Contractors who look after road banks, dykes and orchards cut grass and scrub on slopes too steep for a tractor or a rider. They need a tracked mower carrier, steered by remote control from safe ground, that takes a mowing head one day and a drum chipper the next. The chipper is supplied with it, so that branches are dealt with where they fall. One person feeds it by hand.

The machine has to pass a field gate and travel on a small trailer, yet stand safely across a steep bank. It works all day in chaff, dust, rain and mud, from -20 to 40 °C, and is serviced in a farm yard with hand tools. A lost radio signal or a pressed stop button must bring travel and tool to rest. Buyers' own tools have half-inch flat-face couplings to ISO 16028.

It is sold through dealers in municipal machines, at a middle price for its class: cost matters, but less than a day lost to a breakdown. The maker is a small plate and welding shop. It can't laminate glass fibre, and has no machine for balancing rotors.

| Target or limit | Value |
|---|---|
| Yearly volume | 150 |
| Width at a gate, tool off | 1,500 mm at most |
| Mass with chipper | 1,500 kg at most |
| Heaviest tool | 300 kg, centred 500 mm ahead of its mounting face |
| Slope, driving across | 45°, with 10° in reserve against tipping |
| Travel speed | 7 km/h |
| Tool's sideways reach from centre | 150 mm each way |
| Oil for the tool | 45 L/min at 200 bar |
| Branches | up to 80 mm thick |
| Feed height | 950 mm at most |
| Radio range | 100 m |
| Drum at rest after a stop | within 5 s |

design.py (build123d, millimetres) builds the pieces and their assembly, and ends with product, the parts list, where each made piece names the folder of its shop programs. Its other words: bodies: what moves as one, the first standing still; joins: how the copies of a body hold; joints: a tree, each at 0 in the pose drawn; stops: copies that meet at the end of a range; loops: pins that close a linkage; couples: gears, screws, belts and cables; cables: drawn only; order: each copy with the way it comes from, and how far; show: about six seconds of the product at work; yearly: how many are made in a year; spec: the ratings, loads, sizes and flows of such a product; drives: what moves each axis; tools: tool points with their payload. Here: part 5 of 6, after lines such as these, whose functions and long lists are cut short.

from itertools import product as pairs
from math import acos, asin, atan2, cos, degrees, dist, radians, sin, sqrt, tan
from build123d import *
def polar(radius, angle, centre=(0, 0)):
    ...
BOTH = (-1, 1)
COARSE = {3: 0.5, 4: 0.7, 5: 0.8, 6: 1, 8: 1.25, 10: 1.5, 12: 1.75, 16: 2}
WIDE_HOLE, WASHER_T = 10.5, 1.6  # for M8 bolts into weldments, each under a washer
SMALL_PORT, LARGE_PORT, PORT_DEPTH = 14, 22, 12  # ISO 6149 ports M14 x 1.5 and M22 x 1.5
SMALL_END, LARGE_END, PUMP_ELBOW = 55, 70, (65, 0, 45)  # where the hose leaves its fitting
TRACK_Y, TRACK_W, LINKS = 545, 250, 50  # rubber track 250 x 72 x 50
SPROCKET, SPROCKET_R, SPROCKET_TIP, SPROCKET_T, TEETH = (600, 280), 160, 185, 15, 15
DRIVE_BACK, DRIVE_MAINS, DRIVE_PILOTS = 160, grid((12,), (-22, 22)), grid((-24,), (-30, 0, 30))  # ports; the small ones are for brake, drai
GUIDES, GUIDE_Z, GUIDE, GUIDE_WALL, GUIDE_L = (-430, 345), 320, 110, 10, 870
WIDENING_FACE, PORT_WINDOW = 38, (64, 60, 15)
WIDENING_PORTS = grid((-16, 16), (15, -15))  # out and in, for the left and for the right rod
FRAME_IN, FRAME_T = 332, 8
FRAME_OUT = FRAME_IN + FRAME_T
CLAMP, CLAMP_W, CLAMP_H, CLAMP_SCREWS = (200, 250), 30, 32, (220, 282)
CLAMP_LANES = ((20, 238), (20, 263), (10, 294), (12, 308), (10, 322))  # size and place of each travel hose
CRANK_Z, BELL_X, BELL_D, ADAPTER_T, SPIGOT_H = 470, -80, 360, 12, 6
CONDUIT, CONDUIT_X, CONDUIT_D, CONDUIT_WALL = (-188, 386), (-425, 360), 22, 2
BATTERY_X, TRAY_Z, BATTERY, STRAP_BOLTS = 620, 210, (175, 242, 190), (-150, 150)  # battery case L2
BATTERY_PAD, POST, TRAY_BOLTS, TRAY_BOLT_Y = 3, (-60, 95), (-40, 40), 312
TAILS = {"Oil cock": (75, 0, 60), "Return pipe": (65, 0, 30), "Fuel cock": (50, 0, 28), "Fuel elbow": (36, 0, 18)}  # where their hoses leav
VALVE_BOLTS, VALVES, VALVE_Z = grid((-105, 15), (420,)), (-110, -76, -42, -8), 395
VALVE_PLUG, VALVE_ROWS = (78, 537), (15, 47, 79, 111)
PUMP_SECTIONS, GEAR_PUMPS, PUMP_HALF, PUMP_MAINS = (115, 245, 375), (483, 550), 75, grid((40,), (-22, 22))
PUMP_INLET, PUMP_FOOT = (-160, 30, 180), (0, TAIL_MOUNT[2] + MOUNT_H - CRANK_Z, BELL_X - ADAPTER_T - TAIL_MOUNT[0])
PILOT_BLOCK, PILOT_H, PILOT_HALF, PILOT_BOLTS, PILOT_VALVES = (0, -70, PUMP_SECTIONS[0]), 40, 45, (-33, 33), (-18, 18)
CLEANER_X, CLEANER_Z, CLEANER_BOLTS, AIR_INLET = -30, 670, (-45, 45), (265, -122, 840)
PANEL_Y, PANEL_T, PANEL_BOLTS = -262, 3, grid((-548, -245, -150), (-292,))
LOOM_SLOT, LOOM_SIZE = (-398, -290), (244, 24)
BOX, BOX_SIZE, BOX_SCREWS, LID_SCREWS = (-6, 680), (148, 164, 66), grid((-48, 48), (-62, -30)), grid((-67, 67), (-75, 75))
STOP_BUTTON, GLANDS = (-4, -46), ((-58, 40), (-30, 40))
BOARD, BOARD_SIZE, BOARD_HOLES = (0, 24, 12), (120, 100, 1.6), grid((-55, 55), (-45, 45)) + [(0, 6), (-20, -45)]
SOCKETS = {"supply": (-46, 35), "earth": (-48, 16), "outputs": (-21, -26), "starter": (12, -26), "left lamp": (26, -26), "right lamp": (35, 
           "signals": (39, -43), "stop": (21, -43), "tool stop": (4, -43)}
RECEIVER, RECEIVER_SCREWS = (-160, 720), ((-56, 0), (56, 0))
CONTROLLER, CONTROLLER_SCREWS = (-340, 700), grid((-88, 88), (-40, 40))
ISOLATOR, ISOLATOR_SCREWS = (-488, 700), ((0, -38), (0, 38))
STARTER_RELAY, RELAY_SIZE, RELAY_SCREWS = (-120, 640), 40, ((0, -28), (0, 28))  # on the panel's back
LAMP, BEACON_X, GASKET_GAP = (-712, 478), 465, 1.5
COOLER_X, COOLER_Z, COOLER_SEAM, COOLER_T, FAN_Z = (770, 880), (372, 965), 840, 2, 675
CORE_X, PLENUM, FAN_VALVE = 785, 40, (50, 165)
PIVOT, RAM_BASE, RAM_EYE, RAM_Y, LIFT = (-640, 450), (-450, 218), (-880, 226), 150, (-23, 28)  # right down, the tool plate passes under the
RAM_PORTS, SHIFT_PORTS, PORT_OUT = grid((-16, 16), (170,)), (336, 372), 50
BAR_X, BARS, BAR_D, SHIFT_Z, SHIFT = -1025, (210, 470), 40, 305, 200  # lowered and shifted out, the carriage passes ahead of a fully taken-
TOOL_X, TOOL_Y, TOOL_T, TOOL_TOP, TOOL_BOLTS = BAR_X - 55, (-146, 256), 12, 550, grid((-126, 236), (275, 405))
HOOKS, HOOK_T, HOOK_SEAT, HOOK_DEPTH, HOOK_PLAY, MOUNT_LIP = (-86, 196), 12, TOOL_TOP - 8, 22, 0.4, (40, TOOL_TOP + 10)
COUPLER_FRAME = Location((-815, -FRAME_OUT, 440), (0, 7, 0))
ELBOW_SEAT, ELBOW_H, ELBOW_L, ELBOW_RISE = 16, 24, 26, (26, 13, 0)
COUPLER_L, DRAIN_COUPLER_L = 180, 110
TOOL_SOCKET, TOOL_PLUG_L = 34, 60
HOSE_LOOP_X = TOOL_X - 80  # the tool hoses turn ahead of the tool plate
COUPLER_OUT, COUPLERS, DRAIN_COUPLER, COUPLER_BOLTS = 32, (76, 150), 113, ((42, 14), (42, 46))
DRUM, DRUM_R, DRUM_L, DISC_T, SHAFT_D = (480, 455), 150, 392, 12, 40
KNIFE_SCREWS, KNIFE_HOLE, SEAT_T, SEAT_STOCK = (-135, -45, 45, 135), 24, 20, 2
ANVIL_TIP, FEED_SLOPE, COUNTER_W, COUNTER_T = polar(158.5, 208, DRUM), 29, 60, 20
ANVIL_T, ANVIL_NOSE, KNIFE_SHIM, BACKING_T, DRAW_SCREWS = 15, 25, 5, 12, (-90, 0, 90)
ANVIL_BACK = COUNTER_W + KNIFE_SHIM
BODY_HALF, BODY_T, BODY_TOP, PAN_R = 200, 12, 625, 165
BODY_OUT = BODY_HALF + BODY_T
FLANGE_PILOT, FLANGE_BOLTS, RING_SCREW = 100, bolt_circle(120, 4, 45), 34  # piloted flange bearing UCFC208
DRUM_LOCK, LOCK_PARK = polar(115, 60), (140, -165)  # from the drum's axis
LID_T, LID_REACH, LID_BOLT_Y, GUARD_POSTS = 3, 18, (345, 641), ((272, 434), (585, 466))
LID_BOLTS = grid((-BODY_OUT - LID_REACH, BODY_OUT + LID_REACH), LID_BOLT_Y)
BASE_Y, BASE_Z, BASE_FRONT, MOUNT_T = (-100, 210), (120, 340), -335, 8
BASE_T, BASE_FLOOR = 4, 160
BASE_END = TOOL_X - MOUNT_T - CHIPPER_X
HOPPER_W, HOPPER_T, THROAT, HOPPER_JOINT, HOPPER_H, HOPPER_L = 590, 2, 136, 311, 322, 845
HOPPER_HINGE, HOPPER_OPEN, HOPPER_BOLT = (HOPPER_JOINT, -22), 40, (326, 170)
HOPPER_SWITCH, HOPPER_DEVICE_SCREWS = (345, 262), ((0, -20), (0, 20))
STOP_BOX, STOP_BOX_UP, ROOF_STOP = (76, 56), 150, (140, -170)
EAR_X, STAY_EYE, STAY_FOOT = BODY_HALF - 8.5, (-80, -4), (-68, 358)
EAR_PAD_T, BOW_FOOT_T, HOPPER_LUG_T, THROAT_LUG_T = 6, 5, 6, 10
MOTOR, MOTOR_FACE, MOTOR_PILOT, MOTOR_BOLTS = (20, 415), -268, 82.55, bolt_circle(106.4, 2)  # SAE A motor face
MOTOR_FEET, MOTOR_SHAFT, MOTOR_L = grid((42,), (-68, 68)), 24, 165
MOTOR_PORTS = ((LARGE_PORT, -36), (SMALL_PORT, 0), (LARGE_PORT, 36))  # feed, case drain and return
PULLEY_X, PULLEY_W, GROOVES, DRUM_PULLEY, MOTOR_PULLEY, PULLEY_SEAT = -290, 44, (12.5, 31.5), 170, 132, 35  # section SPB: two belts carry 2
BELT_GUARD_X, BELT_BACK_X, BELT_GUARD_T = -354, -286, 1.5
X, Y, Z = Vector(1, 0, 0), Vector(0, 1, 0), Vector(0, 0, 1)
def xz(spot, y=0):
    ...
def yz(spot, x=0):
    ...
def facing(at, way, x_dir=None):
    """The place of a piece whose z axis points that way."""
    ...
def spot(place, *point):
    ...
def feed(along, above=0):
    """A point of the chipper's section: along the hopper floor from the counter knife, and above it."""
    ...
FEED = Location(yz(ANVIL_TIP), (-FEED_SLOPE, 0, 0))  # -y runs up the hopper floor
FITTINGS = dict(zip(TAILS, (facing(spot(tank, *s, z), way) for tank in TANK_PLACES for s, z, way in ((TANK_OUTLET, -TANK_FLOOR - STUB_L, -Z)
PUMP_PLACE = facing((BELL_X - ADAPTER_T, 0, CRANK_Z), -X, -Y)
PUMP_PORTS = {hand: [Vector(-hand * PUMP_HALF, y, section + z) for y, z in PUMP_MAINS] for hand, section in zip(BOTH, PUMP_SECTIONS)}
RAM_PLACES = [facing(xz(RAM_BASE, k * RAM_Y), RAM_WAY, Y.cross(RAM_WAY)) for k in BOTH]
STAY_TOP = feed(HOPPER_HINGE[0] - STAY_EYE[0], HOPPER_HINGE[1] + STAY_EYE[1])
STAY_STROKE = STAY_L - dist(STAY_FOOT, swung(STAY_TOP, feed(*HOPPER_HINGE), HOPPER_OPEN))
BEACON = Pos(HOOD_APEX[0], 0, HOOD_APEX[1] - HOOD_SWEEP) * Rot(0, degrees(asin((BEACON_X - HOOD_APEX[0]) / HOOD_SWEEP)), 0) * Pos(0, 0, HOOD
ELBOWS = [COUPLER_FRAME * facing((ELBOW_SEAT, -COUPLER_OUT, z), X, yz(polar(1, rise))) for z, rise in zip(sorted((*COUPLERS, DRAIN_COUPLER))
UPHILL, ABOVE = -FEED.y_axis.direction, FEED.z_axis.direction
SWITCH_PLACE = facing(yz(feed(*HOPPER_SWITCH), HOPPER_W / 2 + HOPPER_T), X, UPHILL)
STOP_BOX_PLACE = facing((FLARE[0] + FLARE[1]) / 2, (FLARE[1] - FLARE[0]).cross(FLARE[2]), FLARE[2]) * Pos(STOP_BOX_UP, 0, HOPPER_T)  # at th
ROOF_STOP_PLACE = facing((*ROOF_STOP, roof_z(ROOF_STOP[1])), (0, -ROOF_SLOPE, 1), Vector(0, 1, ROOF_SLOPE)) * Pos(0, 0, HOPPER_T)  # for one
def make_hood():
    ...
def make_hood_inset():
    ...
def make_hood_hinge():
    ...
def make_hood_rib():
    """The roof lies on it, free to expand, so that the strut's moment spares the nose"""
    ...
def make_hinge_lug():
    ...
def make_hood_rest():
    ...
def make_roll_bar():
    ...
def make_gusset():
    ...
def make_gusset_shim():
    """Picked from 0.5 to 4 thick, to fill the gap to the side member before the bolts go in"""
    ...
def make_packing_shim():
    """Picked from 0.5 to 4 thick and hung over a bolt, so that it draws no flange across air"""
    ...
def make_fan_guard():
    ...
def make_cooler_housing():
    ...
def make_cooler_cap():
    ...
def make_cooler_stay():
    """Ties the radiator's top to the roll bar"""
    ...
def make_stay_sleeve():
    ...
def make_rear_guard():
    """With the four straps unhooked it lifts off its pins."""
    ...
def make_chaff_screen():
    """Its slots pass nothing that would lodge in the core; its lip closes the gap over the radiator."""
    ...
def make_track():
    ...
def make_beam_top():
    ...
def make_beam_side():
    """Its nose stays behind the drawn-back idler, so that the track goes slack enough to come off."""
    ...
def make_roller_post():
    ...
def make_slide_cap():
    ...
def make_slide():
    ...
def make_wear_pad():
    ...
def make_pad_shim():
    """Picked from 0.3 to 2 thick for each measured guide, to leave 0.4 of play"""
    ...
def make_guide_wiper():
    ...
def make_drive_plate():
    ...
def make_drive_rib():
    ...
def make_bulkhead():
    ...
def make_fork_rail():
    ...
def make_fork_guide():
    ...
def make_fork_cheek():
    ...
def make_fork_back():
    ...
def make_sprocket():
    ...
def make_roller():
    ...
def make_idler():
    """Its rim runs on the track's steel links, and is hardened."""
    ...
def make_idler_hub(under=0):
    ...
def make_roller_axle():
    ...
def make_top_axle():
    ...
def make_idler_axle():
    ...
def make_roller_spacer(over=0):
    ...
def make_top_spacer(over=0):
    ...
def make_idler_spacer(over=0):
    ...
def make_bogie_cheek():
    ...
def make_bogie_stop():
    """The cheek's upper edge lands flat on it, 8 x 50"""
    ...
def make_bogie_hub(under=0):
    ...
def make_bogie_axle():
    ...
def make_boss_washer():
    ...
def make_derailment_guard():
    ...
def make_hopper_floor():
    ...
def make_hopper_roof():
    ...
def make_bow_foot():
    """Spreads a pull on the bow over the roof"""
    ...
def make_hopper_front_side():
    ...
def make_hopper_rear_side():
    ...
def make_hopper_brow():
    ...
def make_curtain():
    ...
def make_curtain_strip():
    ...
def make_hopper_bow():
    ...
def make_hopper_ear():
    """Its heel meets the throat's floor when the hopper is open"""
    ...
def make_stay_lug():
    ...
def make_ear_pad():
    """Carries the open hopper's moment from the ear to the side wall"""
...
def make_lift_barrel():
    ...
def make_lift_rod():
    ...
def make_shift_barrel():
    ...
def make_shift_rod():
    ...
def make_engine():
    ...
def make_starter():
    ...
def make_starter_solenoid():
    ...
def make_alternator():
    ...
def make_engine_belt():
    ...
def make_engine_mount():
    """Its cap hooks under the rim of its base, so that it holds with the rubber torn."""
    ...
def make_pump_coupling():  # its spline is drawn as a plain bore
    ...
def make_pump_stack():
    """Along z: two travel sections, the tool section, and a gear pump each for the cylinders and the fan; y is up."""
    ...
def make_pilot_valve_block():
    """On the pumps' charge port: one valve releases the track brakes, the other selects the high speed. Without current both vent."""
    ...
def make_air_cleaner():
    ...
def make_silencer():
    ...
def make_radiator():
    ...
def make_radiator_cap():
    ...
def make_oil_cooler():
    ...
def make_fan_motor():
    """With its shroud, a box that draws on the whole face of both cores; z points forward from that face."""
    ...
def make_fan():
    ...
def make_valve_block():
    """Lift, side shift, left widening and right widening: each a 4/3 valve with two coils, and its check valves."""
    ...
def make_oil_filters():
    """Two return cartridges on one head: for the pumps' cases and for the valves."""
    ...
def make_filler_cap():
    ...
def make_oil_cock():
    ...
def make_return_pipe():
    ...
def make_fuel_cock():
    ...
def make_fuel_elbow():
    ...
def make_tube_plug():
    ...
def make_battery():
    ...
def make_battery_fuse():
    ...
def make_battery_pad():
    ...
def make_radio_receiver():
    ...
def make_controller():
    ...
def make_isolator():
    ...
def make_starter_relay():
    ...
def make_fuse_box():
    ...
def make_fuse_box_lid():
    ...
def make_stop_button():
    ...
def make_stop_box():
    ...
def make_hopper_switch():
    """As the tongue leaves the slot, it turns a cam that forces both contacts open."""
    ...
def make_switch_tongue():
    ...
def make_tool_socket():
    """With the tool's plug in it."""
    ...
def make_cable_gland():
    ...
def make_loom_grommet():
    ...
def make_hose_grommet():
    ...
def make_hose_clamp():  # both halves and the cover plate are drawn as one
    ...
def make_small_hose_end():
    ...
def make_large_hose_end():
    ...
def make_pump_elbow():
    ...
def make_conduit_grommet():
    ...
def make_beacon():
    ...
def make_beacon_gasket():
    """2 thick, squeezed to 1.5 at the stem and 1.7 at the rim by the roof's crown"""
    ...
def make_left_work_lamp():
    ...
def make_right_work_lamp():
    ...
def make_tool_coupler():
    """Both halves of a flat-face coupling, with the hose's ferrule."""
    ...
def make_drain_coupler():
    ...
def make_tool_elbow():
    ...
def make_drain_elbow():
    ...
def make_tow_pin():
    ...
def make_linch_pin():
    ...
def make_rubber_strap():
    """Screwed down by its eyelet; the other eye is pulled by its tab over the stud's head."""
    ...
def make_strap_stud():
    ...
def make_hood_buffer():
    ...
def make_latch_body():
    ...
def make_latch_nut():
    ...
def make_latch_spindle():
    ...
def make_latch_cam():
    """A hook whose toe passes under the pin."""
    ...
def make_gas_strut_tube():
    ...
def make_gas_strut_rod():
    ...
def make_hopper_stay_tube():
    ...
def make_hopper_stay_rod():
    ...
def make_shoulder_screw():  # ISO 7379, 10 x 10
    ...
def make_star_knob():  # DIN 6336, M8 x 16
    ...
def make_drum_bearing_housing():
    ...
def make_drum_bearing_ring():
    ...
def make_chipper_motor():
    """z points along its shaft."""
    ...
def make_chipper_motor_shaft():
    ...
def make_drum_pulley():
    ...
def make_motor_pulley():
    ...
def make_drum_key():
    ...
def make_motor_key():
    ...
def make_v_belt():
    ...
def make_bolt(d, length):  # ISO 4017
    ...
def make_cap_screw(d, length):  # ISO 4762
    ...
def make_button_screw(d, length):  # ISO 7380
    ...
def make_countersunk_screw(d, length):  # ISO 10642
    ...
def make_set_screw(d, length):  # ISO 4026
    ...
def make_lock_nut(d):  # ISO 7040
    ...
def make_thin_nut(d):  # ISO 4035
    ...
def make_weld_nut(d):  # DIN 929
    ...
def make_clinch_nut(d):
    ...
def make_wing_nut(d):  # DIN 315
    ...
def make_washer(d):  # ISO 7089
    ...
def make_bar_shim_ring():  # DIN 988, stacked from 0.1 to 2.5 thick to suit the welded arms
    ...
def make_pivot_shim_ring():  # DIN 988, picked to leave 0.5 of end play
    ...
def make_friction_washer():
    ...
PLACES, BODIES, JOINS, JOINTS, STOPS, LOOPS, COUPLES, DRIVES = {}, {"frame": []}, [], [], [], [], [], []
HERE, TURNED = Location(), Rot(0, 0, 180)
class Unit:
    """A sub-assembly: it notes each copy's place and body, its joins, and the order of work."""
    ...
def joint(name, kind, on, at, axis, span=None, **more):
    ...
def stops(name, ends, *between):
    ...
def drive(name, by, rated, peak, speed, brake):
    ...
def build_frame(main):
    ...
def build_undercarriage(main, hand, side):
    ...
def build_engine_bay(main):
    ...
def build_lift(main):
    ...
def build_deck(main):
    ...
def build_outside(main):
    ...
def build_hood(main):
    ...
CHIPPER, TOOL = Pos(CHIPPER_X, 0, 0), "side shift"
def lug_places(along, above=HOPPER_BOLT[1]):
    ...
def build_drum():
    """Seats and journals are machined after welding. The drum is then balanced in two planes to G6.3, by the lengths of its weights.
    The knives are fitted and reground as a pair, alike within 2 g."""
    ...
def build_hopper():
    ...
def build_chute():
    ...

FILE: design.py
def build_chipper(main):
    u = Unit("chipper", TOOL, CHIPPER)
    base = u.put("Chipper base", HERE)
    u.put("Base rib", [Pos(k * (BODY_HALF + BODY_T / 2), 0, 0) for k in BOTH], -Z, 250, weld=base)
    u.put("Base floor", Pos(0, 0, BASE_FLOOR), -Z, weld=base)
    u.put("Stay lug", Pos(yz(STAY_FOOT, EAR_X)), Z, weld=base)
    mount = u.put("Chipper mount", Pos(BASE_END + MOUNT_T, 0, 0), X, weld=base)
    u.put("Mount hook", [Pos(BASE_END + MOUNT_T, y, 0) for y in HOOKS], X, weld=mount)
    u.put("Mount guide", Pos(BASE_END + MOUNT_T, TOOL_Y[1], BARS[0]), Y, weld=mount)
    u.put("Mount cheek", [Pos(BASE_END, y, BASE_Z[1]) for y in (BASE_Y[0] + 14, BASE_Y[1] - 14)], Z, 250, weld=[base, mount])
    walls = u.put("Drum wall", [facing(yz(DRUM, k * (BODY_HALF + BODY_T / 2)), X, Y) for k in BOTH], Y, weld=base)
    anvil = u.put("Anvil", FEED * Pos(0, 0, -COUNTER_T), Z, 300, weld=walls)
    u.put("Anvil backing", FEED * Pos(0, -ANVIL_BACK, 0), ABOVE, 300, weld=[anvil, *walls])
    u.put("Drum pan", Pos(yz(DRUM)), Y, 400, weld=[anvil, *walls])
    floor = u.put("Throat floor", FEED, UPHILL, weld=walls)
    hood = u.put("Throat hood", HERE, ABOVE, 250, weld=[floor, *walls])
    u.put("Throat ear", [FEED * Pos(k * BODY_HALF, -HOPPER_HINGE[0], HOPPER_HINGE[1]) for k in BOTH], UPHILL, weld=floor)
    lugs = u.put("Throat lug", lug_places(HOPPER_JOINT - 1 - THROAT_LUG_T), UPHILL, weld=hood)
    _, tongue_lug = lug_places(HOPPER_JOINT - 1 - THROAT_LUG_T, HOPPER_SWITCH[1])
    u.put("Switch lug", tongue_lug, UPHILL, weld=hood)
    for k, turn, wall in zip(BOTH, (TURNED, HERE), walls):
        u.put("Lid lug", [Pos(x, y, BODY_TOP) * turn for x, y in LID_BOLTS if x * k > 0], X * k, weld=wall)
    u.put("Guard post", [facing(yz(s, -BODY_OUT), -X) for s in GUARD_POSTS], -X, weld=walls[0])
    u.put("Switch tongue", tongue_lug * Pos(0, 0, THROAT_LUG_T), UPHILL)
    u.washered(20, [tongue_lug.position], -UPHILL)
    u.put("Counter knife", FEED * Pos(0, -COUNTER_W / 2, -COUNTER_T), ABOVE, 300)
    u.put("Knife shim", FEED * Pos(0, -COUNTER_W, 0), [ABOVE * 30, UPHILL * 400])
    u.screw("Cap screw M6x30", [spot(FEED, x, -ANVIL_BACK - BACKING_T, -COUNTER_T / 2) for x in DRAW_SCREWS], UPHILL)
    for piece, below in (("Washer M12", 0), ("Bolt M12x35", 2.5)):
        u.screw(piece, [spot(FEED, x, -COUNTER_W / 2, -COUNTER_T - ANVIL_T - below) for x in KNIFE_SCREWS], -ABOVE)
    u.take(build_drum(), Z, 550)
    for k in BOTH:
        place = facing(yz(DRUM, k * BODY_OUT), X * k, Z)
        u.unit(place, X * k, 110, ("Drum bearing housing", None), ("Drum bearing ring", "drum"))
        u.screw("Washer M12", [spot(place, *s, 15) for s in FLANGE_BOLTS], X * k)
        u.screw("Bolt M12x30", [spot(place, *s, 17.5) for s in FLANGE_BOLTS], X * k)
        u.screw("Set screw M8x8", [spot(place, SHAFT_D / 2 + 8, 0, RING_SCREW)], Z, 20, "drum")
    joint("drum", "hinge", TOOL, spot(CHIPPER, yz(DRUM)), X)
    # The lock bolt is parked here. For a knife change it goes through the wall into the drum's disc; the lid can't go on until it is out.
    u.put("Bolt M12x30", facing(yz(DRUM, -BODY_OUT) + yz(LOCK_PARK), -X), -X)

    m = Unit("chipper drive", TOOL, CHIPPER)
    place = facing(yz(MOTOR, MOTOR_FACE), -X)
    m.weld_nuts(10, m.put("Motor bracket", Pos(place.position)), [spot(place, *s, 6) for s in MOTOR_BOLTS], -X)
    motor = m.unit(place, X, 150, ("Chipper motor", None), ("Chipper motor shaft", "chipper motor"))
    m.screw("Cap screw M10x30", [spot(place, *s, -14) for s in MOTOR_BOLTS], X)
    u.take(m, -Y, 250)
    feet = [Vector(MOTOR_FACE + x, MOTOR[0] + y, BASE_Z[1]) for x, y in MOTOR_FEET]
    for piece, lift in (("Washer M10", 6), ("Bolt M10x25", 8)):
        u.screw(piece, [f + Z * lift for f in feet], Z, 28, then=(X * 200, Y * -500))
    u.screw("Lock nut M10", [f - Z * 4 for f in feet], -Z)
    for size, z in MOTOR_PORTS:
        u.screw("Large hose end" if size == LARGE_PORT else "Small hose end", [place.position + Vector(MOTOR_L, 0, z)], X)
    joint("chipper motor", "hinge", TOOL, spot(CHIPPER, place.position + X * 20), X)
    drive("chipper motor", motor, 53, 66, 16200, True)  # 19 cc at 200 and 250 bar, 54 L/min; the brake valve puts 78 N m on the drum, and stops its 2100 rpm in under 2 s
    u.put("Belt guard back", Pos(BELT_BACK_X, 0, 0), -X)
    pulleys = []
    for kind, body, centre, d, depth in (("Motor", "chipper motor", MOTOR, MOTOR_SHAFT, 4), ("Drum", "drum", DRUM, PULLEY_SEAT, 5)):
        place = facing(yz(centre, PULLEY_X), -X)
        u.put(f"{kind} key", place * Pos(d / 2 - depth, 0, sum(KEY_Z) / 2), Y, 20, body)
        pulleys.append(u.put(f"{kind} pulley", place, -X, body=body))
        u.screw("Set screw M8x8", [spot(place, 0, d / 2 + 8, PULLEY_W + 7)], -Z, 20, body)
    belts = u.band("V belt", [facing(X * (PULLEY_X - z), X) for z in GROOVES])
    COUPLES.append({"follows": "drum", "drive": "chipper motor", "between": pulleys[::-1], "belt": belts[0]})
    u.screw("Guard sleeve", [yz(s, BELT_BACK_X - BELT_GUARD_T) for s in GUARD_POSTS], -X, 70)
    u.put("Belt guard", Pos(BELT_GUARD_X, 0, 0), -X)
    u.screw("Bolt M8x80", [yz(s, BELT_GUARD_X - BELT_GUARD_T) for s in GUARD_POSTS], -X, 90)

    u.take(build_chute(), Z, 350)
    u.washered(16, [(*s, BODY_TOP + LID_T) for s in LID_BOLTS], Z)
    u.take(build_hopper(), UPHILL, 300)
    pivot, undone = yz(feed(*HOPPER_HINGE)), 360 * 20
    for k, place, name in zip(BOTH, lug_places(HOPPER_JOINT - 1 + HOPPER_LUG_T), ("front hopper bolt", "rear hopper bolt")):
        u.screw("Shoulder screw", [pivot + X * k * (BODY_HALF - 4)], X * -k)
        washer, = u.washered(20, [place.position], UPHILL, 30, name)  # twenty turns take it right out; the hopper's switch opens only after that
        joint(name, "screw", TOOL, spot(CHIPPER, place.position), UPHILL, (0, undone), pitch=COARSE[8], comes_out=True)
    joint("hopper", "hinge", TOOL, spot(CHIPPER, pivot), X, (0, HOPPER_OPEN), holds_by=[washer, "Hopper lug-2"], after={"front hopper bolt": undone, "rear hopper bolt": undone})  # bolted shut; open, it lies on its stop
    stops("hopper", [0], "Hopper lug-1", lugs[0])
    stops("hopper", [HOPPER_OPEN], "Hopper ear-1", floor)
    # The stay holds the hopper shut while its bolts are out, and lets it down gently
    foot, top = yz(STAY_FOOT, EAR_X - 9), yz(STAY_TOP, EAR_X - 9)
    way = (top - foot).normalized()
    u.unit(facing(foot, way, X.cross(way)), [X * -40, Vector(0, -400, -20)], 0, ("Hopper stay tube", "stay tube"), ("Hopper stay rod", "stay rod"))
    for eye, body in ((foot, TOOL), (top, "hopper")):
        u.screw("Shoulder screw", [eye + X * 5], -X, body=body)
    joint("stay tube", "hinge", TOOL, spot(CHIPPER, foot), X)
    joint("stay rod", "slide", "stay tube", spot(CHIPPER, foot), way, (-STAY_STROKE - 3, 3))
    LOOPS.append({"between": ["stay rod", "hopper"], "at": tuple(spot(CHIPPER, top)), "axis": tuple(X)})
    main.take(u, [Z * (HOOK_DEPTH + 12), X * -150])
    main.screw("Bolt M12x20", [yz(s, TOOL_X - MOUNT_T) for s in TOOL_BOLTS], -X, body=TOOL)


MACHINE = Unit("machine")
build_frame(MACHINE)
build_engine_bay(MACHINE)
build_lift(MACHINE)
build_deck(MACHINE)
build_outside(MACHINE)
build_undercarriage(MACHINE, -1, "left")
build_undercarriage(MACHINE, 1, "right")
build_hood(MACHINE)
build_chipper(MACHINE)

# ---------------------------------------------------------------- hoses and loom
CABLES, BEND = [], 3.5  # bend radius of leads and low-pressure hoses, in diameters
HOSE_BENDS = {10: 45, 12: 54, 14: 62, 16: 70, 20: 90}  # by outside diameter: compact pressure hose SAE 100R19, 280 bar
MAIN_BEND = 130  # travel mains, EN 857 2SC DN12
# Hose ends are drawn at the cylinders and their valves, the drive and chipper motors, and the travel pumps; the other hoses end bare
HOSE, LEAD, LIVE = "black rubber", "black plastic", "red plastic"
PUMPS = [BELL_X - ADAPTER_T - z for z in PUMP_SECTIONS]  # left track, right track, tool
BOX_PLACE = facing(xz(BOX, PANEL_Y), -Y)


def cable(d, finish, *way, bend=None):
    """A hose or lead from corner to corner. A body's name holds for the corners after it; between two bodies it hangs free."""
    bodies, points, body = [], [], "frame"
    bend = bend or (finish == HOSE and HOSE_BENDS.get(d)) or BEND * d
    for item in way:
        if isinstance(item, str):
            body = item
        else:
            bodies.append(body)
            points.append(Vector(item))
    legs = [b - a for a, b in zip(points, points[1:])]
    turns = [0] + [tan(radians(a.get_angle(b) / 2)) for a, b in zip(legs, legs[1:])] + [0]
    room = [(leg.length - 1) / max(a + b, 1e-6) for leg, a, b in zip(legs, turns, turns[1:])]  # the widest bends that each run allows
    through = [(bodies[0], points[0], legs[0])]
    for k in range(1, len(legs)):
        setback = turns[k] * min(bend, room[k - 1], room[k])
        for side, leg in zip(BOTH, legs[k - 1:]):
            if bodies[k + side] == bodies[k]:
                through.append((bodies[k], points[k] + leg.normalized() * side * setback, leg))
    through.append((bodies[-1], points[-1], legs[-1]))
    CABLES.append({"d": d, "finish": finish, "through": [[body, tuple(at), tuple(leg.normalized())] for body, at, leg in through]})


def valve_port(section, port, down_to):
    """The hose end on a work port under the valve block, and the corner below it."""
    x, y = VALVES[section], VALVE_ROWS[port] - FRAME_IN
    return (x, y, VALVE_Z - SMALL_END), (x, y, down_to)


def travel_loop(hand, side, lane, sweep, port, end):
    """From the clamp, under the rear guide, and in a flat loop to a port of the drive motor; sweep: where the loop swings in, and how far.
    Widening draws the loop out through the side member."""
    (x, z), (start, stop, reach) = (SPROCKET[0] + port[0], SPROCKET[1] + port[1]), sweep
    y, inner, tip = hand * lane, hand * (lane - reach), hand * (TRACK_Y - DRIVE_BACK - end)
    return ((CLAMP[0] - 45, y, CLAMP[1]), (start, y, CLAMP[1]), (stop, inner, CLAMP[1]), (x, inner, z), (x, tip - hand * 20, z),
            f"{side} widening", (x, tip, z))


def lay_travel_hoses():
    """Two mains, the case drain, and a pilot each for brake and speed."""
    for hand, side, pump in zip(BOTH, ("left", "right"), PUMPS):
        for n, ((d, lane), seat, port) in enumerate(zip(CLAMP_LANES, PUMP_PORTS[hand], DRIVE_MAINS)):
            tail = spot(facing(spot(PUMP_PLACE, seat), Y * hand, -Z), PUMP_ELBOW)
            cable(d, HOSE, tail, (tail.X, tail.Y, 325 - 20 * n), *travel_loop(hand, side, lane, (322 + 8 * n, 410 + 8 * n, 115), port, LARGE_END), bend=MAIN_BEND)
        brake, speed = ((PUMPS[0] + x, PILOT_HALF, 388) for x in (10, -28))
        for n, ((d, lane), (x, out, z), port) in enumerate(zip(CLAMP_LANES[2:], (brake, (pump, PUMP_HALF, 425), speed), DRIVE_PILOTS)):
            level = (356, 372, 342)[n]
            cable(d, HOSE, (x, hand * out, z), (x - 14 * (n == 2), hand * 168, z - 24 * (n != 1)), (-110, hand * 168, level), (40 - 12 * n, hand * 190, level - 20),
                  *travel_loop(hand, side, lane, (336 + 6 * n, 430 + 6 * n, 129), port, SMALL_END), bend=75)

def lay_service_hoses():
    for n, ((k, side, place), port) in enumerate(pairs(zip(BOTH, ("left", "right"), RAM_PLACES), RAM_PORTS)):  # lift
        tip = spot(place, yz(port, PORT_OUT + SMALL_END))
        lane, above = tip.Y + 60 * (k > 0), spot(place, yz(port, PORT_OUT + SMALL_END + 70))
        cable(12, HOSE, *valve_port(0, n, 268), (-275, lane, 268), (-350, lane, 385), above, (above + tip * 9) / 10, f"{side} lift barrel", tip)
    for n, y in enumerate(SHIFT_PORTS):  # side shift
        lane, low, top = 250 + 35 * n, 252, 670
        cable(14, HOSE, *valve_port(1, 3 * n, low), (-190 + 45 * n, lane, low), (-400 + 25 * n, lane, 480), (-520, lane, 548), (-800, lane, 548), (-840, y, top),
              "lift", (BAR_X, y, top), (BAR_X, y, SHIFT_Z + PORT_OUT + SMALL_END))
    for (side, n), (y, z) in zip(pairs((0, 1), (0, 1)), WIDENING_PORTS):  # widening, a section for each side
        z, low, (front, rear) = GUIDE_Z + z, 238 - 13 * n, (x + WIDENING_FACE + SMALL_END for x in GUIDES)
        cable(12, HOSE, *valve_port(2 + side, 3 - n, low), (-140 - 15 * n + 15 * side, y, low), (-232 - 16 * n, y, low), (front + 36 - 4 * n, y, z), (front, y, z))
        low, lane = 203 + 12 * side, y - 72 + 17 * n + 4 * side
        cable(12, HOSE, *valve_port(2 + side, n, low), (110 + 50 * side - 10 * n, lane, low), (rear + 58, lane, low), (rear + 58, y, z), (rear, y, z))


def lay_tool_hoses():
    """Feed, case drain and return: from the pump to the couplers, and on in a loop to the chipper's motor."""
    tips = [spot(COUPLER_FRAME, -reach, -COUPLER_OUT, z) for z, reach in ((COUPLERS[0], COUPLER_L), (DRAIN_COUPLER, DRAIN_COUPLER_L), (COUPLERS[1], COUPLER_L))]
    for n, (d, place, tip) in enumerate(zip((20, 12, 20), ELBOWS, tips)):
        x, z, tail = PUMPS[2] - 30 + 30 * n, 440 + 28 * n, spot(place, ELBOW_L + 62, 0, ELBOW_H)
        cable(d, HOSE, (x, -PUMP_HALF, z), (x, -176, z), (tail.X, -145, z + 50), tail, spot(place, ELBOW_L, 0, ELBOW_H))
        size, above = MOTOR_PORTS[n]
        port = spot(CHIPPER, MOTOR_FACE + MOTOR_L + (LARGE_END if size == LARGE_PORT else SMALL_END), MOTOR[0], MOTOR[1] + above)
        rise, bend = 30 * n, tip - COUPLER_FRAME.x_axis.direction * (tip.X - HOSE_LOOP_X)
        cable(d, HOSE, tip, "lift", bend, (HOSE_LOOP_X, -235, 610 + rise), (BAR_X, -40, 690 + rise), (-945, 400, 725 + rise), (HOSE_LOOP_X, 400, 680 + rise),
              TOOL, (-1180, 140, 525 + rise), (-1220, port.Y, port.Z), port, bend=110)


def lay_supply_hoses():
    suction, oil_back, fuel, fuel_back = (spot(FITTINGS[piece], tail) for piece, tail in TAILS.items())
    inlet = spot(PUMP_PLACE, PUMP_INLET)
    cable(42, HOSE, suction, suction + X * 25, inlet - X * 25, inlet)  # suction: 54 L/min at 1.1 m/s
    service, cooling = (BELL_X - ADAPTER_T - z for z in GEAR_PUMPS)
    side, fan = FAN_VALVE[0], CORE_X - FAN_VALVE[1]
    cable(16, HOSE, (service, -48, 432), (service, -215, 432), (-400, -215, 415), (-290, -300, 450), (-128, -300, 450))  # gear pump to valves
    cable(16, HOSE, (-128, -275, 420), (-202, -275, 420), (-202, -275, 206), (-202, 310, 206), (-202, 310, 425), (-128, 310, 425))  # valves to filter
    cable(14, HOSE, (cooling, -48, 432), (cooling, -245, 432), (-400, -245, 455), (-170, -215, 502), (10, -215, 502), (140, -290, 502), (fan, -290, 502), (fan, -170, FAN_Z), (fan, -side, FAN_Z))  # gear pump to fan
    cable(14, HOSE, (fan, side, FAN_Z), (fan, 160, FAN_Z), (fan, 213, 428), (780, 213, 428))  # fan to cooler
    cable(20, HOSE, (PUMPS[0], PUMP_HALF, 515), (PUMPS[0], 310, 515), (560, 310, 515), (680, 285, 428), (780, 285, 428))  # pump cases to cooler
    cable(20, HOSE, (780, 249, 428), (680, 249, 428), (560, 283, 542), (20, 283, 542), (20, 283, 450))  # cooler to filter
    cable(28, HOSE, (-85, 265, 450), (-85, 265, oil_back.Z), oil_back + X * 120, oil_back)  # filter to tank
    cable(12, HOSE, fuel, fuel + X * 60, (-108, -192, fuel.Z), (-90, -180, 655), (200, -160, 655), (290, -160, 655))  # fuel
    cable(12, HOSE, (305, -190, 680), (305, -190, 880), (-130, -190, 880), fuel_back + X * 45, fuel_back)  # leak-off
    cable(44, HOSE, (CLEANER_X + 95, -95, CLEANER_Z + 235), (215, -95, 952), AIR_INLET)
    cable(34, HOSE, (465, -60, 780), (530, -60, 780), (650, -60, 922), (780, -60, 922))  # coolant
    cable(34, HOSE, (780, 60, 428), (640, 60, 428), (585, -95, 590), (495, -95, 590))


def from_board(socket, hand, gland, lane=(0, 0), aside=0):
    """The way from a plug on the relay board to the outside of a gland."""
    x, y = BOARD[0] + SOCKETS[socket][0], BOARD[1] + SOCKETS[socket][1]
    low, high = GLANDS[gland][0] + lane[0], GLANDS[gland][1] + lane[1]
    return [spot(BOX_PLACE, *p) for p in ((x, y, BOARD[2] + BOARD_SIZE[2]), (x, y, high), (x + aside, low, high), (hand * (BOX_SIZE[0] / 2 + 50 + 2 * lane[1]), low, high))]


def from_controller(pin, down_to):
    x = CONTROLLER[0] - 52 + 9.5 * pin
    return (x, LOOM_SLOT[1], CONTROLLER[1] - 70), (x, LOOM_SLOT[1], down_to)


def lay_loom():
    slot, post, stud = LOOM_SLOT[1], Vector(BATTERY_X + POST[0], -POST[1], TRAY_Z + BATTERY[2] - 3), ISOLATOR[1] - 29
    cable(11, LIVE, post + (0, -22, 11), (post.X, -165, post.Z + 11), (480, -170, CONDUIT[1]), yz(CONDUIT, CONDUIT_X[1] + 50), yz(CONDUIT, CONDUIT_X[0] - 45),
          (ISOLATOR[0] - 15, CONDUIT[0], 465), (ISOLATOR[0] - 15, slot, 505), (ISOLATOR[0] - 15, slot, stud))
    cable(11, LIVE, (ISOLATOR[0] + 15, slot, stud), (ISOLATOR[0] + 15, slot, 530), (-400, -215, 530), (-80, -215, 530), (20, -205, 612), (85, -205, 612))  # starter
    cable(8, LIVE, (430, 205, 620), (430, 205, 660), (580, 205, 660), (580, 205, 470), (post.X, post.Y, 470), post + Z * 24)  # alternator
    cable(11, LEAD, (post.X, POST[1], post.Z), (post.X, POST[1], 445), (535, 165, 445), (482, 165, 445))  # engine's earth
    cable(8, LEAD, (post.X, POST[1] + 9, post.Z - 9), (post.X, STRAP_BOLTS[1], post.Z - 9), (BATTERY_X, STRAP_BOLTS[1], 330), (BATTERY_X, STRAP_BOLTS[1], TRAY_Z + WASHER_T + 7.3))  # frame's earth
    cable(6, LIVE, *from_board("supply", -1, 1, (0, 3.2)), (-180, -316, 645), (-270, -316, 622), (-385, -316, 622), (-425, -290, 630), (-428, -284, 690), (ISOLATOR[0] + 29, -284, 690))
    cable(6, LEAD, *from_board("earth", -1, 1, (0, -3.2)), (-150, -314, 630), (-150, -322, 590), (-105, -322, 590), (-60, -324, 562), (60, -324, 562), (130, -324, 480), (post.X, -324, 480), (post.X, POST[1], 480), (post.X, POST[1], post.Z))
    cable(8, LEAD, *from_board("outputs", -1, 0, (0, -2.7)), (-220, -293, 635), (CONTROLLER[0] + 60, -293, 635))
    cable(5, LEAD, *from_board("signals", -1, 0, (-2.5, 3.6)), (-200, -300, 619), (-235, -285, 635), (CONTROLLER[0] + 60, -285, 635))
    cable(6, LEAD, (RECEIVER[0] - 25, -288, RECEIVER[1] - 50), (RECEIVER[0] - 25, -278, 636), (CONTROLLER[0] + 60, -278, 636))
    cable(5, LEAD, *from_board("stop", 1, 0, (0, 12))[:2], spot(BOX_PLACE, *polar(11, 47, STOP_BUTTON), GLANDS[0][1] + 12))
    way, (coil, feed_pin, load_pin) = from_board("starter", 1, 0, (0, -3)), (Vector(STARTER_RELAY[0] + RELAY_SIZE / 2 - 1, -228, STARTER_RELAY[1] + z) for z in (12, -12, 3))
    cable(5, LEAD, *way[:-1], way[-1] + X * 28, (way[-1].X + 28, coil.Y, coil.Z), coil)  # starter relay's coil
    cable(6, LIVE, (85, -218, feed_pin.Z), (20, -218, feed_pin.Z), feed_pin + X * 50, feed_pin)  # its contact, from the starter's terminal to the solenoid
    cable(6, LIVE, load_pin, load_pin + X * 120, (185, -205, 655), (185, -205, 630))
    for hand, side in zip(BOTH, ("left", "right")):
        way, y, x, z = from_board(f"{side} lamp", 1, 1, (-2, 3 * hand), 10), hand * (FRAME_OUT + 30), PIVOT[0] + 18, LAMP[1] + 70
        lane = -244 + 4 * hand
        cable(5, LEAD, *way, (way[-1].X, lane, 635), (way[-1].X, lane, 568), (x, lane, 568), *[(x, -lane, 568)] * (hand > 0), (x, hand * 315, 515), (x, y, 515), (x, y, z), (LAMP[0] + 32, y, z))
    cable(5, LEAD, *from_controller(0, 600), (-440, -272, 600), (-688, -272, 600), (-690, -215, 600), (-720, -150, 600),
          "hood", (-720, -150, 860), (-640, -60, 905), (-400, -60, 978), (0, -60, 1048), (380, 0, 1048), (BEACON_X, 0, 1048), spot(BEACON, 0, 0, GASKET_GAP - 18))
    for pin, x in enumerate(PUMPS[::-1]):
        cable(6, LEAD, *from_controller(1 + pin, 552), (x, -130 - 70 * (pin == 2), 552), (x, -PUMP_HALF, 552))
    for n, x in enumerate(VALVES):
        z = VALVE_PLUG[1] + 7 * (n - 2)
        cable(6, LEAD, *from_controller(5 + n, z), (-200, -230, z), (x, -230, z), (x, VALVE_PLUG[0] - FRAME_IN, VALVE_PLUG[1]))
    coil = Vector(CORE_X - FAN_VALVE[1], -15, FAN_Z + FAN_VALVE[0] + 30)
    cable(6, LEAD, *from_controller(9, 551), (-200, -310, 551), (540, -310, 551), coil - Y * 170, coil)  # fan's reversing valve
    cable(8, LEAD, *from_controller(10, 556), (-200, -262, 556), (400, -262, 556), (400, -250, 620), (400, -205, 620))  # throttle, fuel solenoid and engine sensors
    plug = spot(PUMP_PLACE * facing(PILOT_BLOCK, -Y), 0, 44, PILOT_H + 43)
    cable(6, LEAD, *from_controller(11, 500), (plug.X - 24, -240, 440), (plug.X - 24, -240, plug.Z), plug - X * 24, plug)  # brake and speed valves
    cable(5, LEAD, *from_controller(4, 561), (-272, -200, 561), (-272, 245, 561), (-115, 245, 561), (-115, 245, 450))  # filter switch


def lay_tool_stop():
    """Both stop channels run to the socket at the nose, along the tool hoses, past the hopper's hinge to its switch, and on to its two buttons."""
    way, lane = from_board("tool stop", 1, 0, (3, 2.5), 20), -254
    socket = lambda x: spot(COUPLER_FRAME, x, -COUPLER_OUT, TOOL_SOCKET)
    on_hopper = lambda x, along, above: spot(CHIPPER, yz(feed(along, above), x))
    switch = lambda x, y: spot(CHIPPER * SWITCH_PLACE, x, y, 10)
    box = lambda x: spot(CHIPPER * STOP_BOX_PLACE, x, 0, 14)
    roof_box = lambda x, y: spot(CHIPPER * ROOF_STOP_PLACE, x, y, 14)
    wall, (_, gland) = HOPPER_W / 2 + HOPPER_T + 10, HOPPER_DEVICE_SCREWS[1]
    cable(6, LEAD, *way, (way[-1].X, lane, 610), (way[-1].X, lane, 566), (-590, lane, 566), (-640, -315, 514), (-640, -372, 514), socket(160), socket(20))
    cable(6, LEAD, socket(-TOOL_PLUG_L), "lift", socket(-305), (TOOL_X - 25, -235, 593), (BAR_X + 10, -40, 672), (-945, 400, 707), (HOSE_LOOP_X, 400, 662),
          TOOL, (-1200, 200, 545), on_hopper(wall + 12, 270, -30), "hopper", on_hopper(wall, 412, 30), switch(67, gland), switch(28, gland))
    entry = STOP_BOX[0] / 2 + 14
    cable(6, LEAD, "hopper", switch(28, -gland), switch(55, -gland), on_hopper(wall, 400, 355), on_hopper(ROOF_STOP[0] + 4, 400, 355), roof_box(110, -4), roof_box(entry, -4))
    cable(6, LEAD, "hopper", roof_box(entry, 4), roof_box(110, 4), on_hopper(ROOF_STOP[0] - 4, 400, 355), on_hopper(-wall, 400, 355), on_hopper(-wall, 440, 280), on_hopper(-wall - 4, 795, 280), box(110), box(entry))


lay_travel_hoses()
lay_service_hoses()
lay_tool_hoses()
lay_supply_hoses()
lay_loom()
lay_tool_stop()


def copies(name, piece):
    return [place * piece for place in PLACES[name]]


if __name__ == "__main__":
    assembly = Compound(children=[
        *copies("Cross guide", make_cross_guide()),  # Cross guide
        *copies("Pivot lug", make_pivot_lug()),  # Pivot lug
        *copies("Ram lug", make_ram_lug()),  # Ram lug
        *copies("Side member", make_side_member()),  # Side member
        *copies("Rear plate", make_rear_plate()),  # Rear plate
        *copies("Weld nut M12", make_weld_nut(12)),  # Weld nut M12
        *copies("Engine bracket", make_engine_bracket()),  # Engine bracket
        *copies("Tray lug", make_tray_lug()),  # Tray lug
        *copies("Pump bracket", make_pump_bracket()),  # Pump bracket
        *copies("Cable conduit", make_cable_conduit()),  # Cable conduit
        *copies("Conduit grommet", make_conduit_grommet()),  # Conduit grommet
        *copies("Hose grommet", make_hose_grommet()),  # Hose grommet
        *copies("Tow jaw", make_tow_jaw()),  # Tow jaw
        *copies("Bolt M12x30, thread lock", make_bolt(12, 30)),  # Bolt M12x30, thread lock
        *copies("Tow pin", make_tow_pin()),  # Tow pin
        *copies("Linch pin", make_linch_pin()),  # Linch pin
        *copies("Widening barrel", make_widening_barrel()),  # Widening barrel
        *copies("Widening rod", make_widening_rod()),  # Widening rod
        *copies("Bolt M10x25, thread lock", make_bolt(10, 25)),  # Bolt M10x25, thread lock
        *copies("Engine mount", make_engine_mount()),  # Engine mount
        *copies("Bolt M10x20, thread lock", make_bolt(10, 20)),  # Bolt M10x20, thread lock
        *copies("Valve block", make_valve_block()),  # Valve block
        *copies("Bolt M8x20, thread lock", make_bolt(8, 20)),  # Bolt M8x20, thread lock
        *copies("Oil filters", make_oil_filters()),  # Oil filters
        *copies("Engine", make_engine()),  # Engine
        *copies("Starter", make_starter()),  # Starter
        *copies("Starter solenoid", make_starter_solenoid()),  # Starter solenoid
        *copies("Alternator", make_alternator()),  # Alternator
        *copies("Engine belt", make_engine_belt()),  # Engine belt
        *copies("Pump coupling", make_pump_coupling()),  # Pump coupling
        *copies("Pump adapter", make_pump_adapter()),  # Pump adapter
        *copies("Bolt M10x30, thread lock", make_bolt(10, 30)),  # Bolt M10x30, thread lock
        *copies("Pump stack", make_pump_stack()),  # Pump stack
        *copies("Pilot valve block", make_pilot_valve_block()),  # Pilot valve block
        *copies("Bolt M8x55, thread lock", make_bolt(8, 55)),  # Bolt M8x55, thread lock
        *copies("Set screw M10x30", make_set_screw(10, 30)),  # Set screw M10x30
        *copies("Air cleaner", make_air_cleaner()),  # Air cleaner
        *copies("Silencer", make_silencer()),  # Silencer
        *copies("Heat shield", make_heat_shield()),  # Heat shield
        *copies("Battery strap", make_battery_strap()),  # Battery strap
        *copies("Battery pad", make_battery_pad()),  # Battery pad
        *copies("Battery tray", make_battery_tray()),  # Battery tray
        *copies("Weld nut M8", make_weld_nut(8)),  # Weld nut M8
        *copies("Battery", make_battery()),  # Battery
        *copies("Battery fuse", make_battery_fuse()),  # Battery fuse
        *copies("Bolt M8x16, thread lock", make_bolt(8, 16)),  # Bolt M8x16, thread lock
        *copies("Bolt M8x12, thread lock", make_bolt(8, 12)),  # Bolt M8x12, thread lock
        *copies("Lift tube", make_lift_tube()),  # Lift tube
        *copies("Lift lug", make_lift_lug()),  # Lift lug
        *copies("Lift arm", make_lift_arm()),  # Lift arm
        *copies("Arm boss", make_arm_boss()),  # Arm boss
        *copies("Pivot bush", make_pivot_bush()),  # Pivot bush
        *copies("Tool plate", make_tool_plate()),  # Tool plate
        *copies("Carriage rib", make_carriage_rib()),  # Carriage rib
        *copies("Shift lug", make_shift_lug()),  # Shift lug
        *copies("Shift sleeve", make_shift_sleeve()),  # Shift sleeve
        *copies("Shift bush", make_shift_bush()),  # Shift bush
        *copies("Shift bar", make_shift_bar()),  # Shift bar
        *copies("Boss washer", make_boss_washer()),  # Boss washer
        *copies("Bolt M16x35, thread lock", make_bolt(16, 35)),  # Bolt M16x35, thread lock
        *copies("Shift barrel", make_shift_barrel()),  # Shift barrel
        *copies("Shift rod", make_shift_rod()),  # Shift rod
        *copies("Bolt M12x40, thread lock", make_bolt(12, 40)),  # Bolt M12x40, thread lock
        *copies("Bolt M12x35, thread lock", make_bolt(12, 35)),  # Bolt M12x35, thread lock
        *copies("Lift pin", make_lift_pin()),  # Lift pin
        *copies("Pin flag", make_pin_flag()),  # Pin flag
        *copies("Lift barrel", make_lift_barrel()),  # Lift barrel
        *copies("Lift rod", make_lift_rod()),  # Lift rod
        *copies("Deck", make_deck()),  # Deck
        *copies("Hinge lug", make_hinge_lug()),  # Hinge lug
        *copies("Loom grommet", make_loom_grommet()),  # Loom grommet
        *copies("Tank floor", make_tank_floor()),  # Tank floor
        *copies("Suction duct", make_suction_duct()),  # Suction duct
        *copies("Tank shell", make_tank_shell()),  # Tank shell
        *copies("Tank end", make_tank_end()),  # Tank end
        *copies("Hose stub", make_hose_stub()),  # Hose stub
        *copies("Filler neck", make_filler_neck()),  # Filler neck
        *copies("Filler cap", make_filler_cap()),  # Filler cap
        *copies("Fuel stub", make_fuel_stub()),  # Fuel stub
        *copies("Tank baffle", make_tank_baffle()),  # Tank baffle
        *copies("Oil cock", make_oil_cock()),  # Oil cock
        *copies("Return pipe", make_return_pipe()),  # Return pipe
        *copies("Fuel cock", make_fuel_cock()),  # Fuel cock
        *copies("Fuel elbow", make_fuel_elbow()),  # Fuel elbow
        *copies("Electrics panel", make_electrics_panel()),  # Electrics panel
        *copies("Clinch nut M5", make_clinch_nut(5)),  # Clinch nut M5
        *copies("Isolator", make_isolator()),  # Isolator
        *copies("Cap screw M5x12, thread lock", make_cap_screw(5, 12)),  # Cap screw M5x12, thread lock
        *copies("Controller", make_controller()),  # Controller
        *copies("Radio receiver", make_radio_receiver()),  # Radio receiver
        *copies("Fuse box", make_fuse_box()),  # Fuse box
        *copies("Cable gland", make_cable_gland()),  # Cable gland
        *copies("Relay board", make_relay_board()),  # Relay board
        *copies("Cap screw M3x8", make_cap_screw(3, 8)),  # Cap screw M3x8
        *copies("Fuse box lid", make_fuse_box_lid()),  # Fuse box lid
        *copies("Stop button", make_stop_button()),  # Stop button
        *copies("Latch nut", make_latch_nut()),  # Latch nut
        *copies("Cap screw M4x16", make_cap_screw(4, 16)),  # Cap screw M4x16
        *copies("Radiator", make_radiator()),  # Radiator
        *copies("Radiator cap", make_radiator_cap()),  # Radiator cap
        *copies("Oil cooler", make_oil_cooler()),  # Oil cooler
        *copies("Fan motor", make_fan_motor()),  # Fan motor
        *copies("Fan", make_fan()),  # Fan
        *copies("Cooler housing", make_cooler_housing()),  # Cooler housing
        *copies("Cooler cap", make_cooler_cap()),  # Cooler cap
        *copies("Rear guard", make_rear_guard()),  # Rear guard
        *copies("Chaff screen", make_chaff_screen()),  # Chaff screen
        *copies("Clinch nut M6", make_clinch_nut(6)),  # Clinch nut M6
        *copies("Button screw M6x16, thread lock", make_button_screw(6, 16)),  # Button screw M6x16, thread lock
        *copies("Star knob", make_star_knob()),  # Star knob
        *copies("Rubber strap", make_rubber_strap()),  # Rubber strap
        *copies("Strap stud", make_strap_stud()),  # Strap stud
        *copies("Button screw M6x20", make_button_screw(6, 20)),  # Button screw M6x20
        *copies("Roll bar", make_roll_bar()),  # Roll bar
        *copies("Gusset", make_gusset()),  # Gusset
        *copies("Cooler stay", make_cooler_stay()),  # Cooler stay
        *copies("Stay sleeve", make_stay_sleeve()),  # Stay sleeve
        *copies("Tube plug", make_tube_plug()),  # Tube plug
        *copies("Fan guard", make_fan_guard()),  # Fan guard
        *copies("Cap screw M5x10, thread lock", make_cap_screw(5, 10)),  # Cap screw M5x10, thread lock
        *copies("Belly guard", make_belly_guard()),  # Belly guard
        *copies("Hood rest", make_hood_rest()),  # Hood rest
        *copies("Hood buffer", make_hood_buffer()),  # Hood buffer
        *copies("Left work lamp", make_left_work_lamp()),  # Left work lamp
        *copies("Right work lamp", make_right_work_lamp()),  # Right work lamp
        *copies("Coupler bracket", make_coupler_bracket()),  # Coupler bracket
        *copies("Tool socket", make_tool_socket()),  # Tool socket
        *copies("Drain coupler", make_drain_coupler()),  # Drain coupler
        *copies("Thin nut M16x1.5", make_thin_nut(16)),  # Thin nut M16x1.5
        *copies("Tool coupler", make_tool_coupler()),  # Tool coupler
        *copies("Thin nut M20x1.5", make_thin_nut(20)),  # Thin nut M20x1.5
        *copies("Tool elbow", make_tool_elbow()),  # Tool elbow
        *copies("Drain elbow", make_drain_elbow()),  # Drain elbow
        *copies("Beam top", make_beam_top()),  # Beam top
        *copies("Beam side", make_beam_side()),  # Beam side
        *copies("Weld nut M10", make_weld_nut(10)),  # Weld nut M10
        *copies("Bulkhead", make_bulkhead()),  # Bulkhead
        *copies("Fork guide", make_fork_guide()),  # Fork guide
        *copies("Fork rail", make_fork_rail()),  # Fork rail
        *copies("Slide", make_slide()),  # Slide
        *copies("Drive plate", make_drive_plate()),  # Drive plate
        *copies("Drive rib", make_drive_rib()),  # Drive rib
        *copies("Slide cap", make_slide_cap()),  # Slide cap
        *copies("Roller post", make_roller_post()),  # Roller post
        *copies("Wear pad", make_wear_pad()),  # Wear pad
        *copies("Pad shim", make_pad_shim()),  # Pad shim
        *copies("Guide wiper", make_guide_wiper()),  # Guide wiper
        *copies("Bogie stop", make_bogie_stop()),  # Bogie stop
        *copies("Drive motor", make_drive_motor()),  # Drive motor
        *copies("Drive hub", make_drive_hub()),  # Drive hub
        *copies("Cap screw M12x35, thread lock", make_cap_screw(12, 35)),  # Cap screw M12x35, thread lock
        *copies("Sprocket", make_sprocket()),  # Sprocket
        *copies("Fork back", make_fork_back()),  # Fork back
        *copies("Fork cheek", make_fork_cheek()),  # Fork cheek
        *copies("Tensioner body", make_tensioner_body()),  # Tensioner body
        *copies("Tensioner rod", make_tensioner_rod()),  # Tensioner rod
        *copies("Idler", make_idler()),  # Idler
        *copies("Idler hub", make_idler_hub()),  # Idler hub
        *copies("Idler bearing inner ring", make_idler_bearing_inner_ring()),  # Idler bearing inner ring
        *copies("Idler bearing outer ring", make_idler_bearing_outer_ring()),  # Idler bearing outer ring
        *copies("Shaft seal", make_shaft_seal()),  # Shaft seal
        *copies("Bearing inner ring", make_bearing_inner_ring()),  # Bearing inner ring
        *copies("Bearing outer ring", make_bearing_outer_ring()),  # Bearing outer ring
        *copies("Idler axle", make_idler_axle()),  # Idler axle
        *copies("Idler spacer", make_idler_spacer()),  # Idler spacer
        *copies("Washer M16", make_washer(16)),  # Washer M16
        *copies("Bogie hub", make_bogie_hub()),  # Bogie hub
        *copies("Bogie cheek", make_bogie_cheek()),  # Bogie cheek
        *copies("Bogie axle", make_bogie_axle()),  # Bogie axle
        *copies("Roller", make_roller()),  # Roller
        *copies("Roller axle", make_roller_axle()),  # Roller axle
        *copies("Roller spacer", make_roller_spacer()),  # Roller spacer
        *copies("Derailment guard", make_derailment_guard()),  # Derailment guard
        *copies("Top axle", make_top_axle()),  # Top axle
        *copies("Top spacer", make_top_spacer()),  # Top spacer
        *copies("Track", make_track()),  # Track
        *copies("Hood", make_hood()),  # Hood
        *copies("Hood inset", make_hood_inset()),  # Hood inset
        *copies("Hood hinge", make_hood_hinge()),  # Hood hinge
        *copies("Hood rib", make_hood_rib()),  # Hood rib
        *copies("Washer M6", make_washer(6)),  # Washer M6
        *copies("Lock nut M6", make_lock_nut(6)),  # Lock nut M6
        *copies("Beacon gasket", make_beacon_gasket()),  # Beacon gasket
        *copies("Beacon", make_beacon()),  # Beacon
        *copies("Washer M12", make_washer(12)),  # Washer M12
        *copies("Thin nut M12", make_thin_nut(12)),  # Thin nut M12
        *copies("Latch body", make_latch_body()),  # Latch body
        *copies("Latch spindle", make_latch_spindle()),  # Latch spindle
        *copies("Latch cam", make_latch_cam()),  # Latch cam
        *copies("Gas strut tube", make_gas_strut_tube()),  # Gas strut tube
        *copies("Gas strut rod", make_gas_strut_rod()),  # Gas strut rod
        *copies("Shoulder screw", make_shoulder_screw()),  # Shoulder screw
        *copies("Thin nut M8", make_thin_nut(8)),  # Thin nut M8
        *copies("Chipper base", make_chipper_base()),  # Chipper base
        *copies("Chipper mount", make_chipper_mount()),  # Chipper mount
        *copies("Base rib", make_base_rib()),  # Base rib
        *copies("Base floor", make_base_floor()),  # Base floor
        *copies("Stay lug", make_stay_lug()),  # Stay lug
        *copies("Mount hook", make_mount_hook()),  # Mount hook
        *copies("Mount guide", make_mount_guide()),  # Mount guide
        *copies("Mount cheek", make_mount_cheek()),  # Mount cheek
        *copies("Drum wall", make_drum_wall()),  # Drum wall
        *copies("Anvil", make_anvil()),  # Anvil
        *copies("Drum pan", make_drum_pan()),  # Drum pan
        *copies("Throat floor", make_throat_floor()),  # Throat floor
        *copies("Throat hood", make_throat_hood()),  # Throat hood
        *copies("Throat ear", make_throat_ear()),  # Throat ear
        *copies("Throat lug", make_throat_lug()),  # Throat lug
        *copies("Guard post", make_guard_post()),  # Guard post
        *copies("Counter knife", make_counter_knife()),  # Counter knife
        *copies("Anvil backing", make_anvil_backing()),  # Anvil backing
        *copies("Knife shim", make_knife_shim()),  # Knife shim
        *copies("Cap screw M6x30, thread lock", make_cap_screw(6, 30)),  # Cap screw M6x30, thread lock
        *copies("Bolt M12x30", make_bolt(12, 30)),  # Bolt M12x30
        *copies("Countersunk screw M10x30, thread lock", make_countersunk_screw(10, 30)),  # Countersunk screw M10x30, thread lock

        *copies("Drum shaft", make_drum_shaft()),  # Drum shaft
        *copies("Drum disc", make_drum_disc()),  # Drum disc
        *copies("Knife seat", make_knife_seat()),  # Knife seat
        *copies("Knife stop", make_knife_stop()),  # Knife stop
        *copies("Chip pocket", make_chip_pocket()),  # Chip pocket
        *copies("Drum shell", make_drum_shell()),  # Drum shell
        *copies("Knife", make_knife()),  # Knife
        *copies("Drum bearing housing", make_drum_bearing_housing()),  # Drum bearing housing
        *copies("Drum bearing ring", make_drum_bearing_ring()),  # Drum bearing ring
        *copies("Set screw M8x8", make_set_screw(8, 8)),  # Set screw M8x8
        *copies("Motor bracket", make_motor_bracket()),  # Motor bracket
        *copies("Chipper motor", make_chipper_motor()),  # Chipper motor
        *copies("Chipper motor shaft", make_chipper_motor_shaft()),  # Chipper motor shaft
        *copies("Cap screw M10x30, thread lock", make_cap_screw(10, 30)),  # Cap screw M10x30, thread lock
        *copies("Washer M10", make_washer(10)),  # Washer M10
        *copies("Lock nut M10", make_lock_nut(10)),  # Lock nut M10
        *copies("Belt guard back", make_belt_guard_back()),  # Belt guard back
        *copies("Motor key", make_motor_key()),  # Motor key
        *copies("Motor pulley", make_motor_pulley()),  # Motor pulley
        *copies("Drum key", make_drum_key()),  # Drum key
        *copies("Drum pulley", make_drum_pulley()),  # Drum pulley
        *copies("V belt", make_v_belt()),  # V belt
        *copies("Guard sleeve", make_guard_sleeve()),  # Guard sleeve
        *copies("Belt guard", make_belt_guard()),  # Belt guard
        *copies("Bolt M8x80, thread lock", make_bolt(8, 80)),  # Bolt M8x80, thread lock
        *copies("Drum lid", make_drum_lid()),  # Drum lid
        *copies("Lid skirt", make_lid_skirt()),  # Lid skirt
        *copies("Duct side", make_duct_side()),  # Duct side
        *copies("Duct wall", make_duct_wall()),  # Duct wall
        *copies("Swivel flange", make_swivel_flange()),  # Swivel flange
        *copies("Swivel spacer", make_swivel_spacer()),  # Swivel spacer
        *copies("Spout ring", make_spout_ring()),  # Spout ring
        *copies("Spout back", make_spout_back()),  # Spout back
        *copies("Spout front", make_spout_front()),  # Spout front
        *copies("Spout cheek", make_spout_cheek()),  # Spout cheek
        *copies("Spout finger", make_spout_finger()),  # Spout finger
        *copies("Deflector", make_deflector()),  # Deflector
        *copies("Button screw M8x20", make_button_screw(8, 20)),  # Button screw M8x20
        *copies("Lock nut M8", make_lock_nut(8)),  # Lock nut M8
        *copies("Wing nut M8", make_wing_nut(8)),  # Wing nut M8
        *copies("Swivel shim", make_swivel_shim()),  # Swivel shim
        *copies("Swivel keeper", make_swivel_keeper()),  # Swivel keeper
        *copies("Swivel stop", make_swivel_stop()),  # Swivel stop
        *copies("Hopper floor", make_hopper_floor()),  # Hopper floor
        *copies("Hopper front side", make_hopper_front_side()),  # Hopper front side
        *copies("Hopper rear side", make_hopper_rear_side()),  # Hopper rear side
        *copies("Hopper roof", make_hopper_roof()),  # Hopper roof
        *copies("Bow foot", make_bow_foot()),  # Bow foot
        *copies("Hopper bow", make_hopper_bow()),  # Hopper bow
        *copies("Hopper brow", make_hopper_brow()),  # Hopper brow
        *copies("Ear pad", make_ear_pad()),  # Ear pad
        *copies("Hopper ear", make_hopper_ear()),  # Hopper ear
        *copies("Hopper lug", make_hopper_lug()),  # Hopper lug
        *copies("Curtain", make_curtain()),  # Curtain
        *copies("Curtain strip", make_curtain_strip()),  # Curtain strip
        *copies("Hopper switch", make_hopper_switch()),  # Hopper switch
        *copies("Stop box", make_stop_box()),  # Stop box
        *copies("Hopper stay tube", make_hopper_stay_tube()),  # Hopper stay tube
        *copies("Hopper stay rod", make_hopper_stay_rod()),  # Hopper stay rod
        *copies("Bolt M12x20, thread lock", make_bolt(12, 20)),  # Bolt M12x20, thread lock
        *copies("Clamp bracket", make_clamp_bracket()),  # Clamp bracket
        *copies("Hose clamp", make_hose_clamp()),  # Hose clamp
        *copies("Cap screw M6x40, thread lock", make_cap_screw(6, 40)),  # Cap screw M6x40, thread lock
        *copies("Small hose end", make_small_hose_end()),  # Small hose end
        *copies("Pump elbow", make_pump_elbow()),  # Pump elbow
        *copies("Washer M8", make_washer(8)),  # Washer M8
        *copies("Packing shim", make_packing_shim()),  # Packing shim
        *copies("Bolt M8x25, thread lock", make_bolt(8, 25)),  # Bolt M8x25, thread lock
        *copies("Starter relay", make_starter_relay()),  # Starter relay
        *copies("Button screw M6x30", make_button_screw(6, 30)),  # Button screw M6x30
        *copies("Bolt M8x40, thread lock", make_bolt(8, 40)),  # Bolt M8x40, thread lock
        *copies("Gusset shim", make_gusset_shim()),  # Gusset shim
        *copies("Large hose end", make_large_hose_end()),  # Large hose end
        *copies("Switch lug", make_switch_lug()),  # Switch lug
        *copies("Lid lug", make_lid_lug()),  # Lid lug
        *copies("Switch tongue", make_switch_tongue()),  # Switch tongue
        *copies("Balance weight", make_balance_weight()),  # Balance weight
        *copies("Friction washer", make_friction_washer()),  # Friction washer
        *copies("Bar shim ring", make_bar_shim_ring()),  # Bar shim ring
        *copies("Pivot shim ring", make_pivot_shim_ring()),  # Pivot shim ring
        *copies("Bar keeper", make_bar_keeper()),  # Bar keeper
    ])

product = {
    "name": "Remote-controlled tracked mower carrier with drum chipper",
    "yearly": 150,
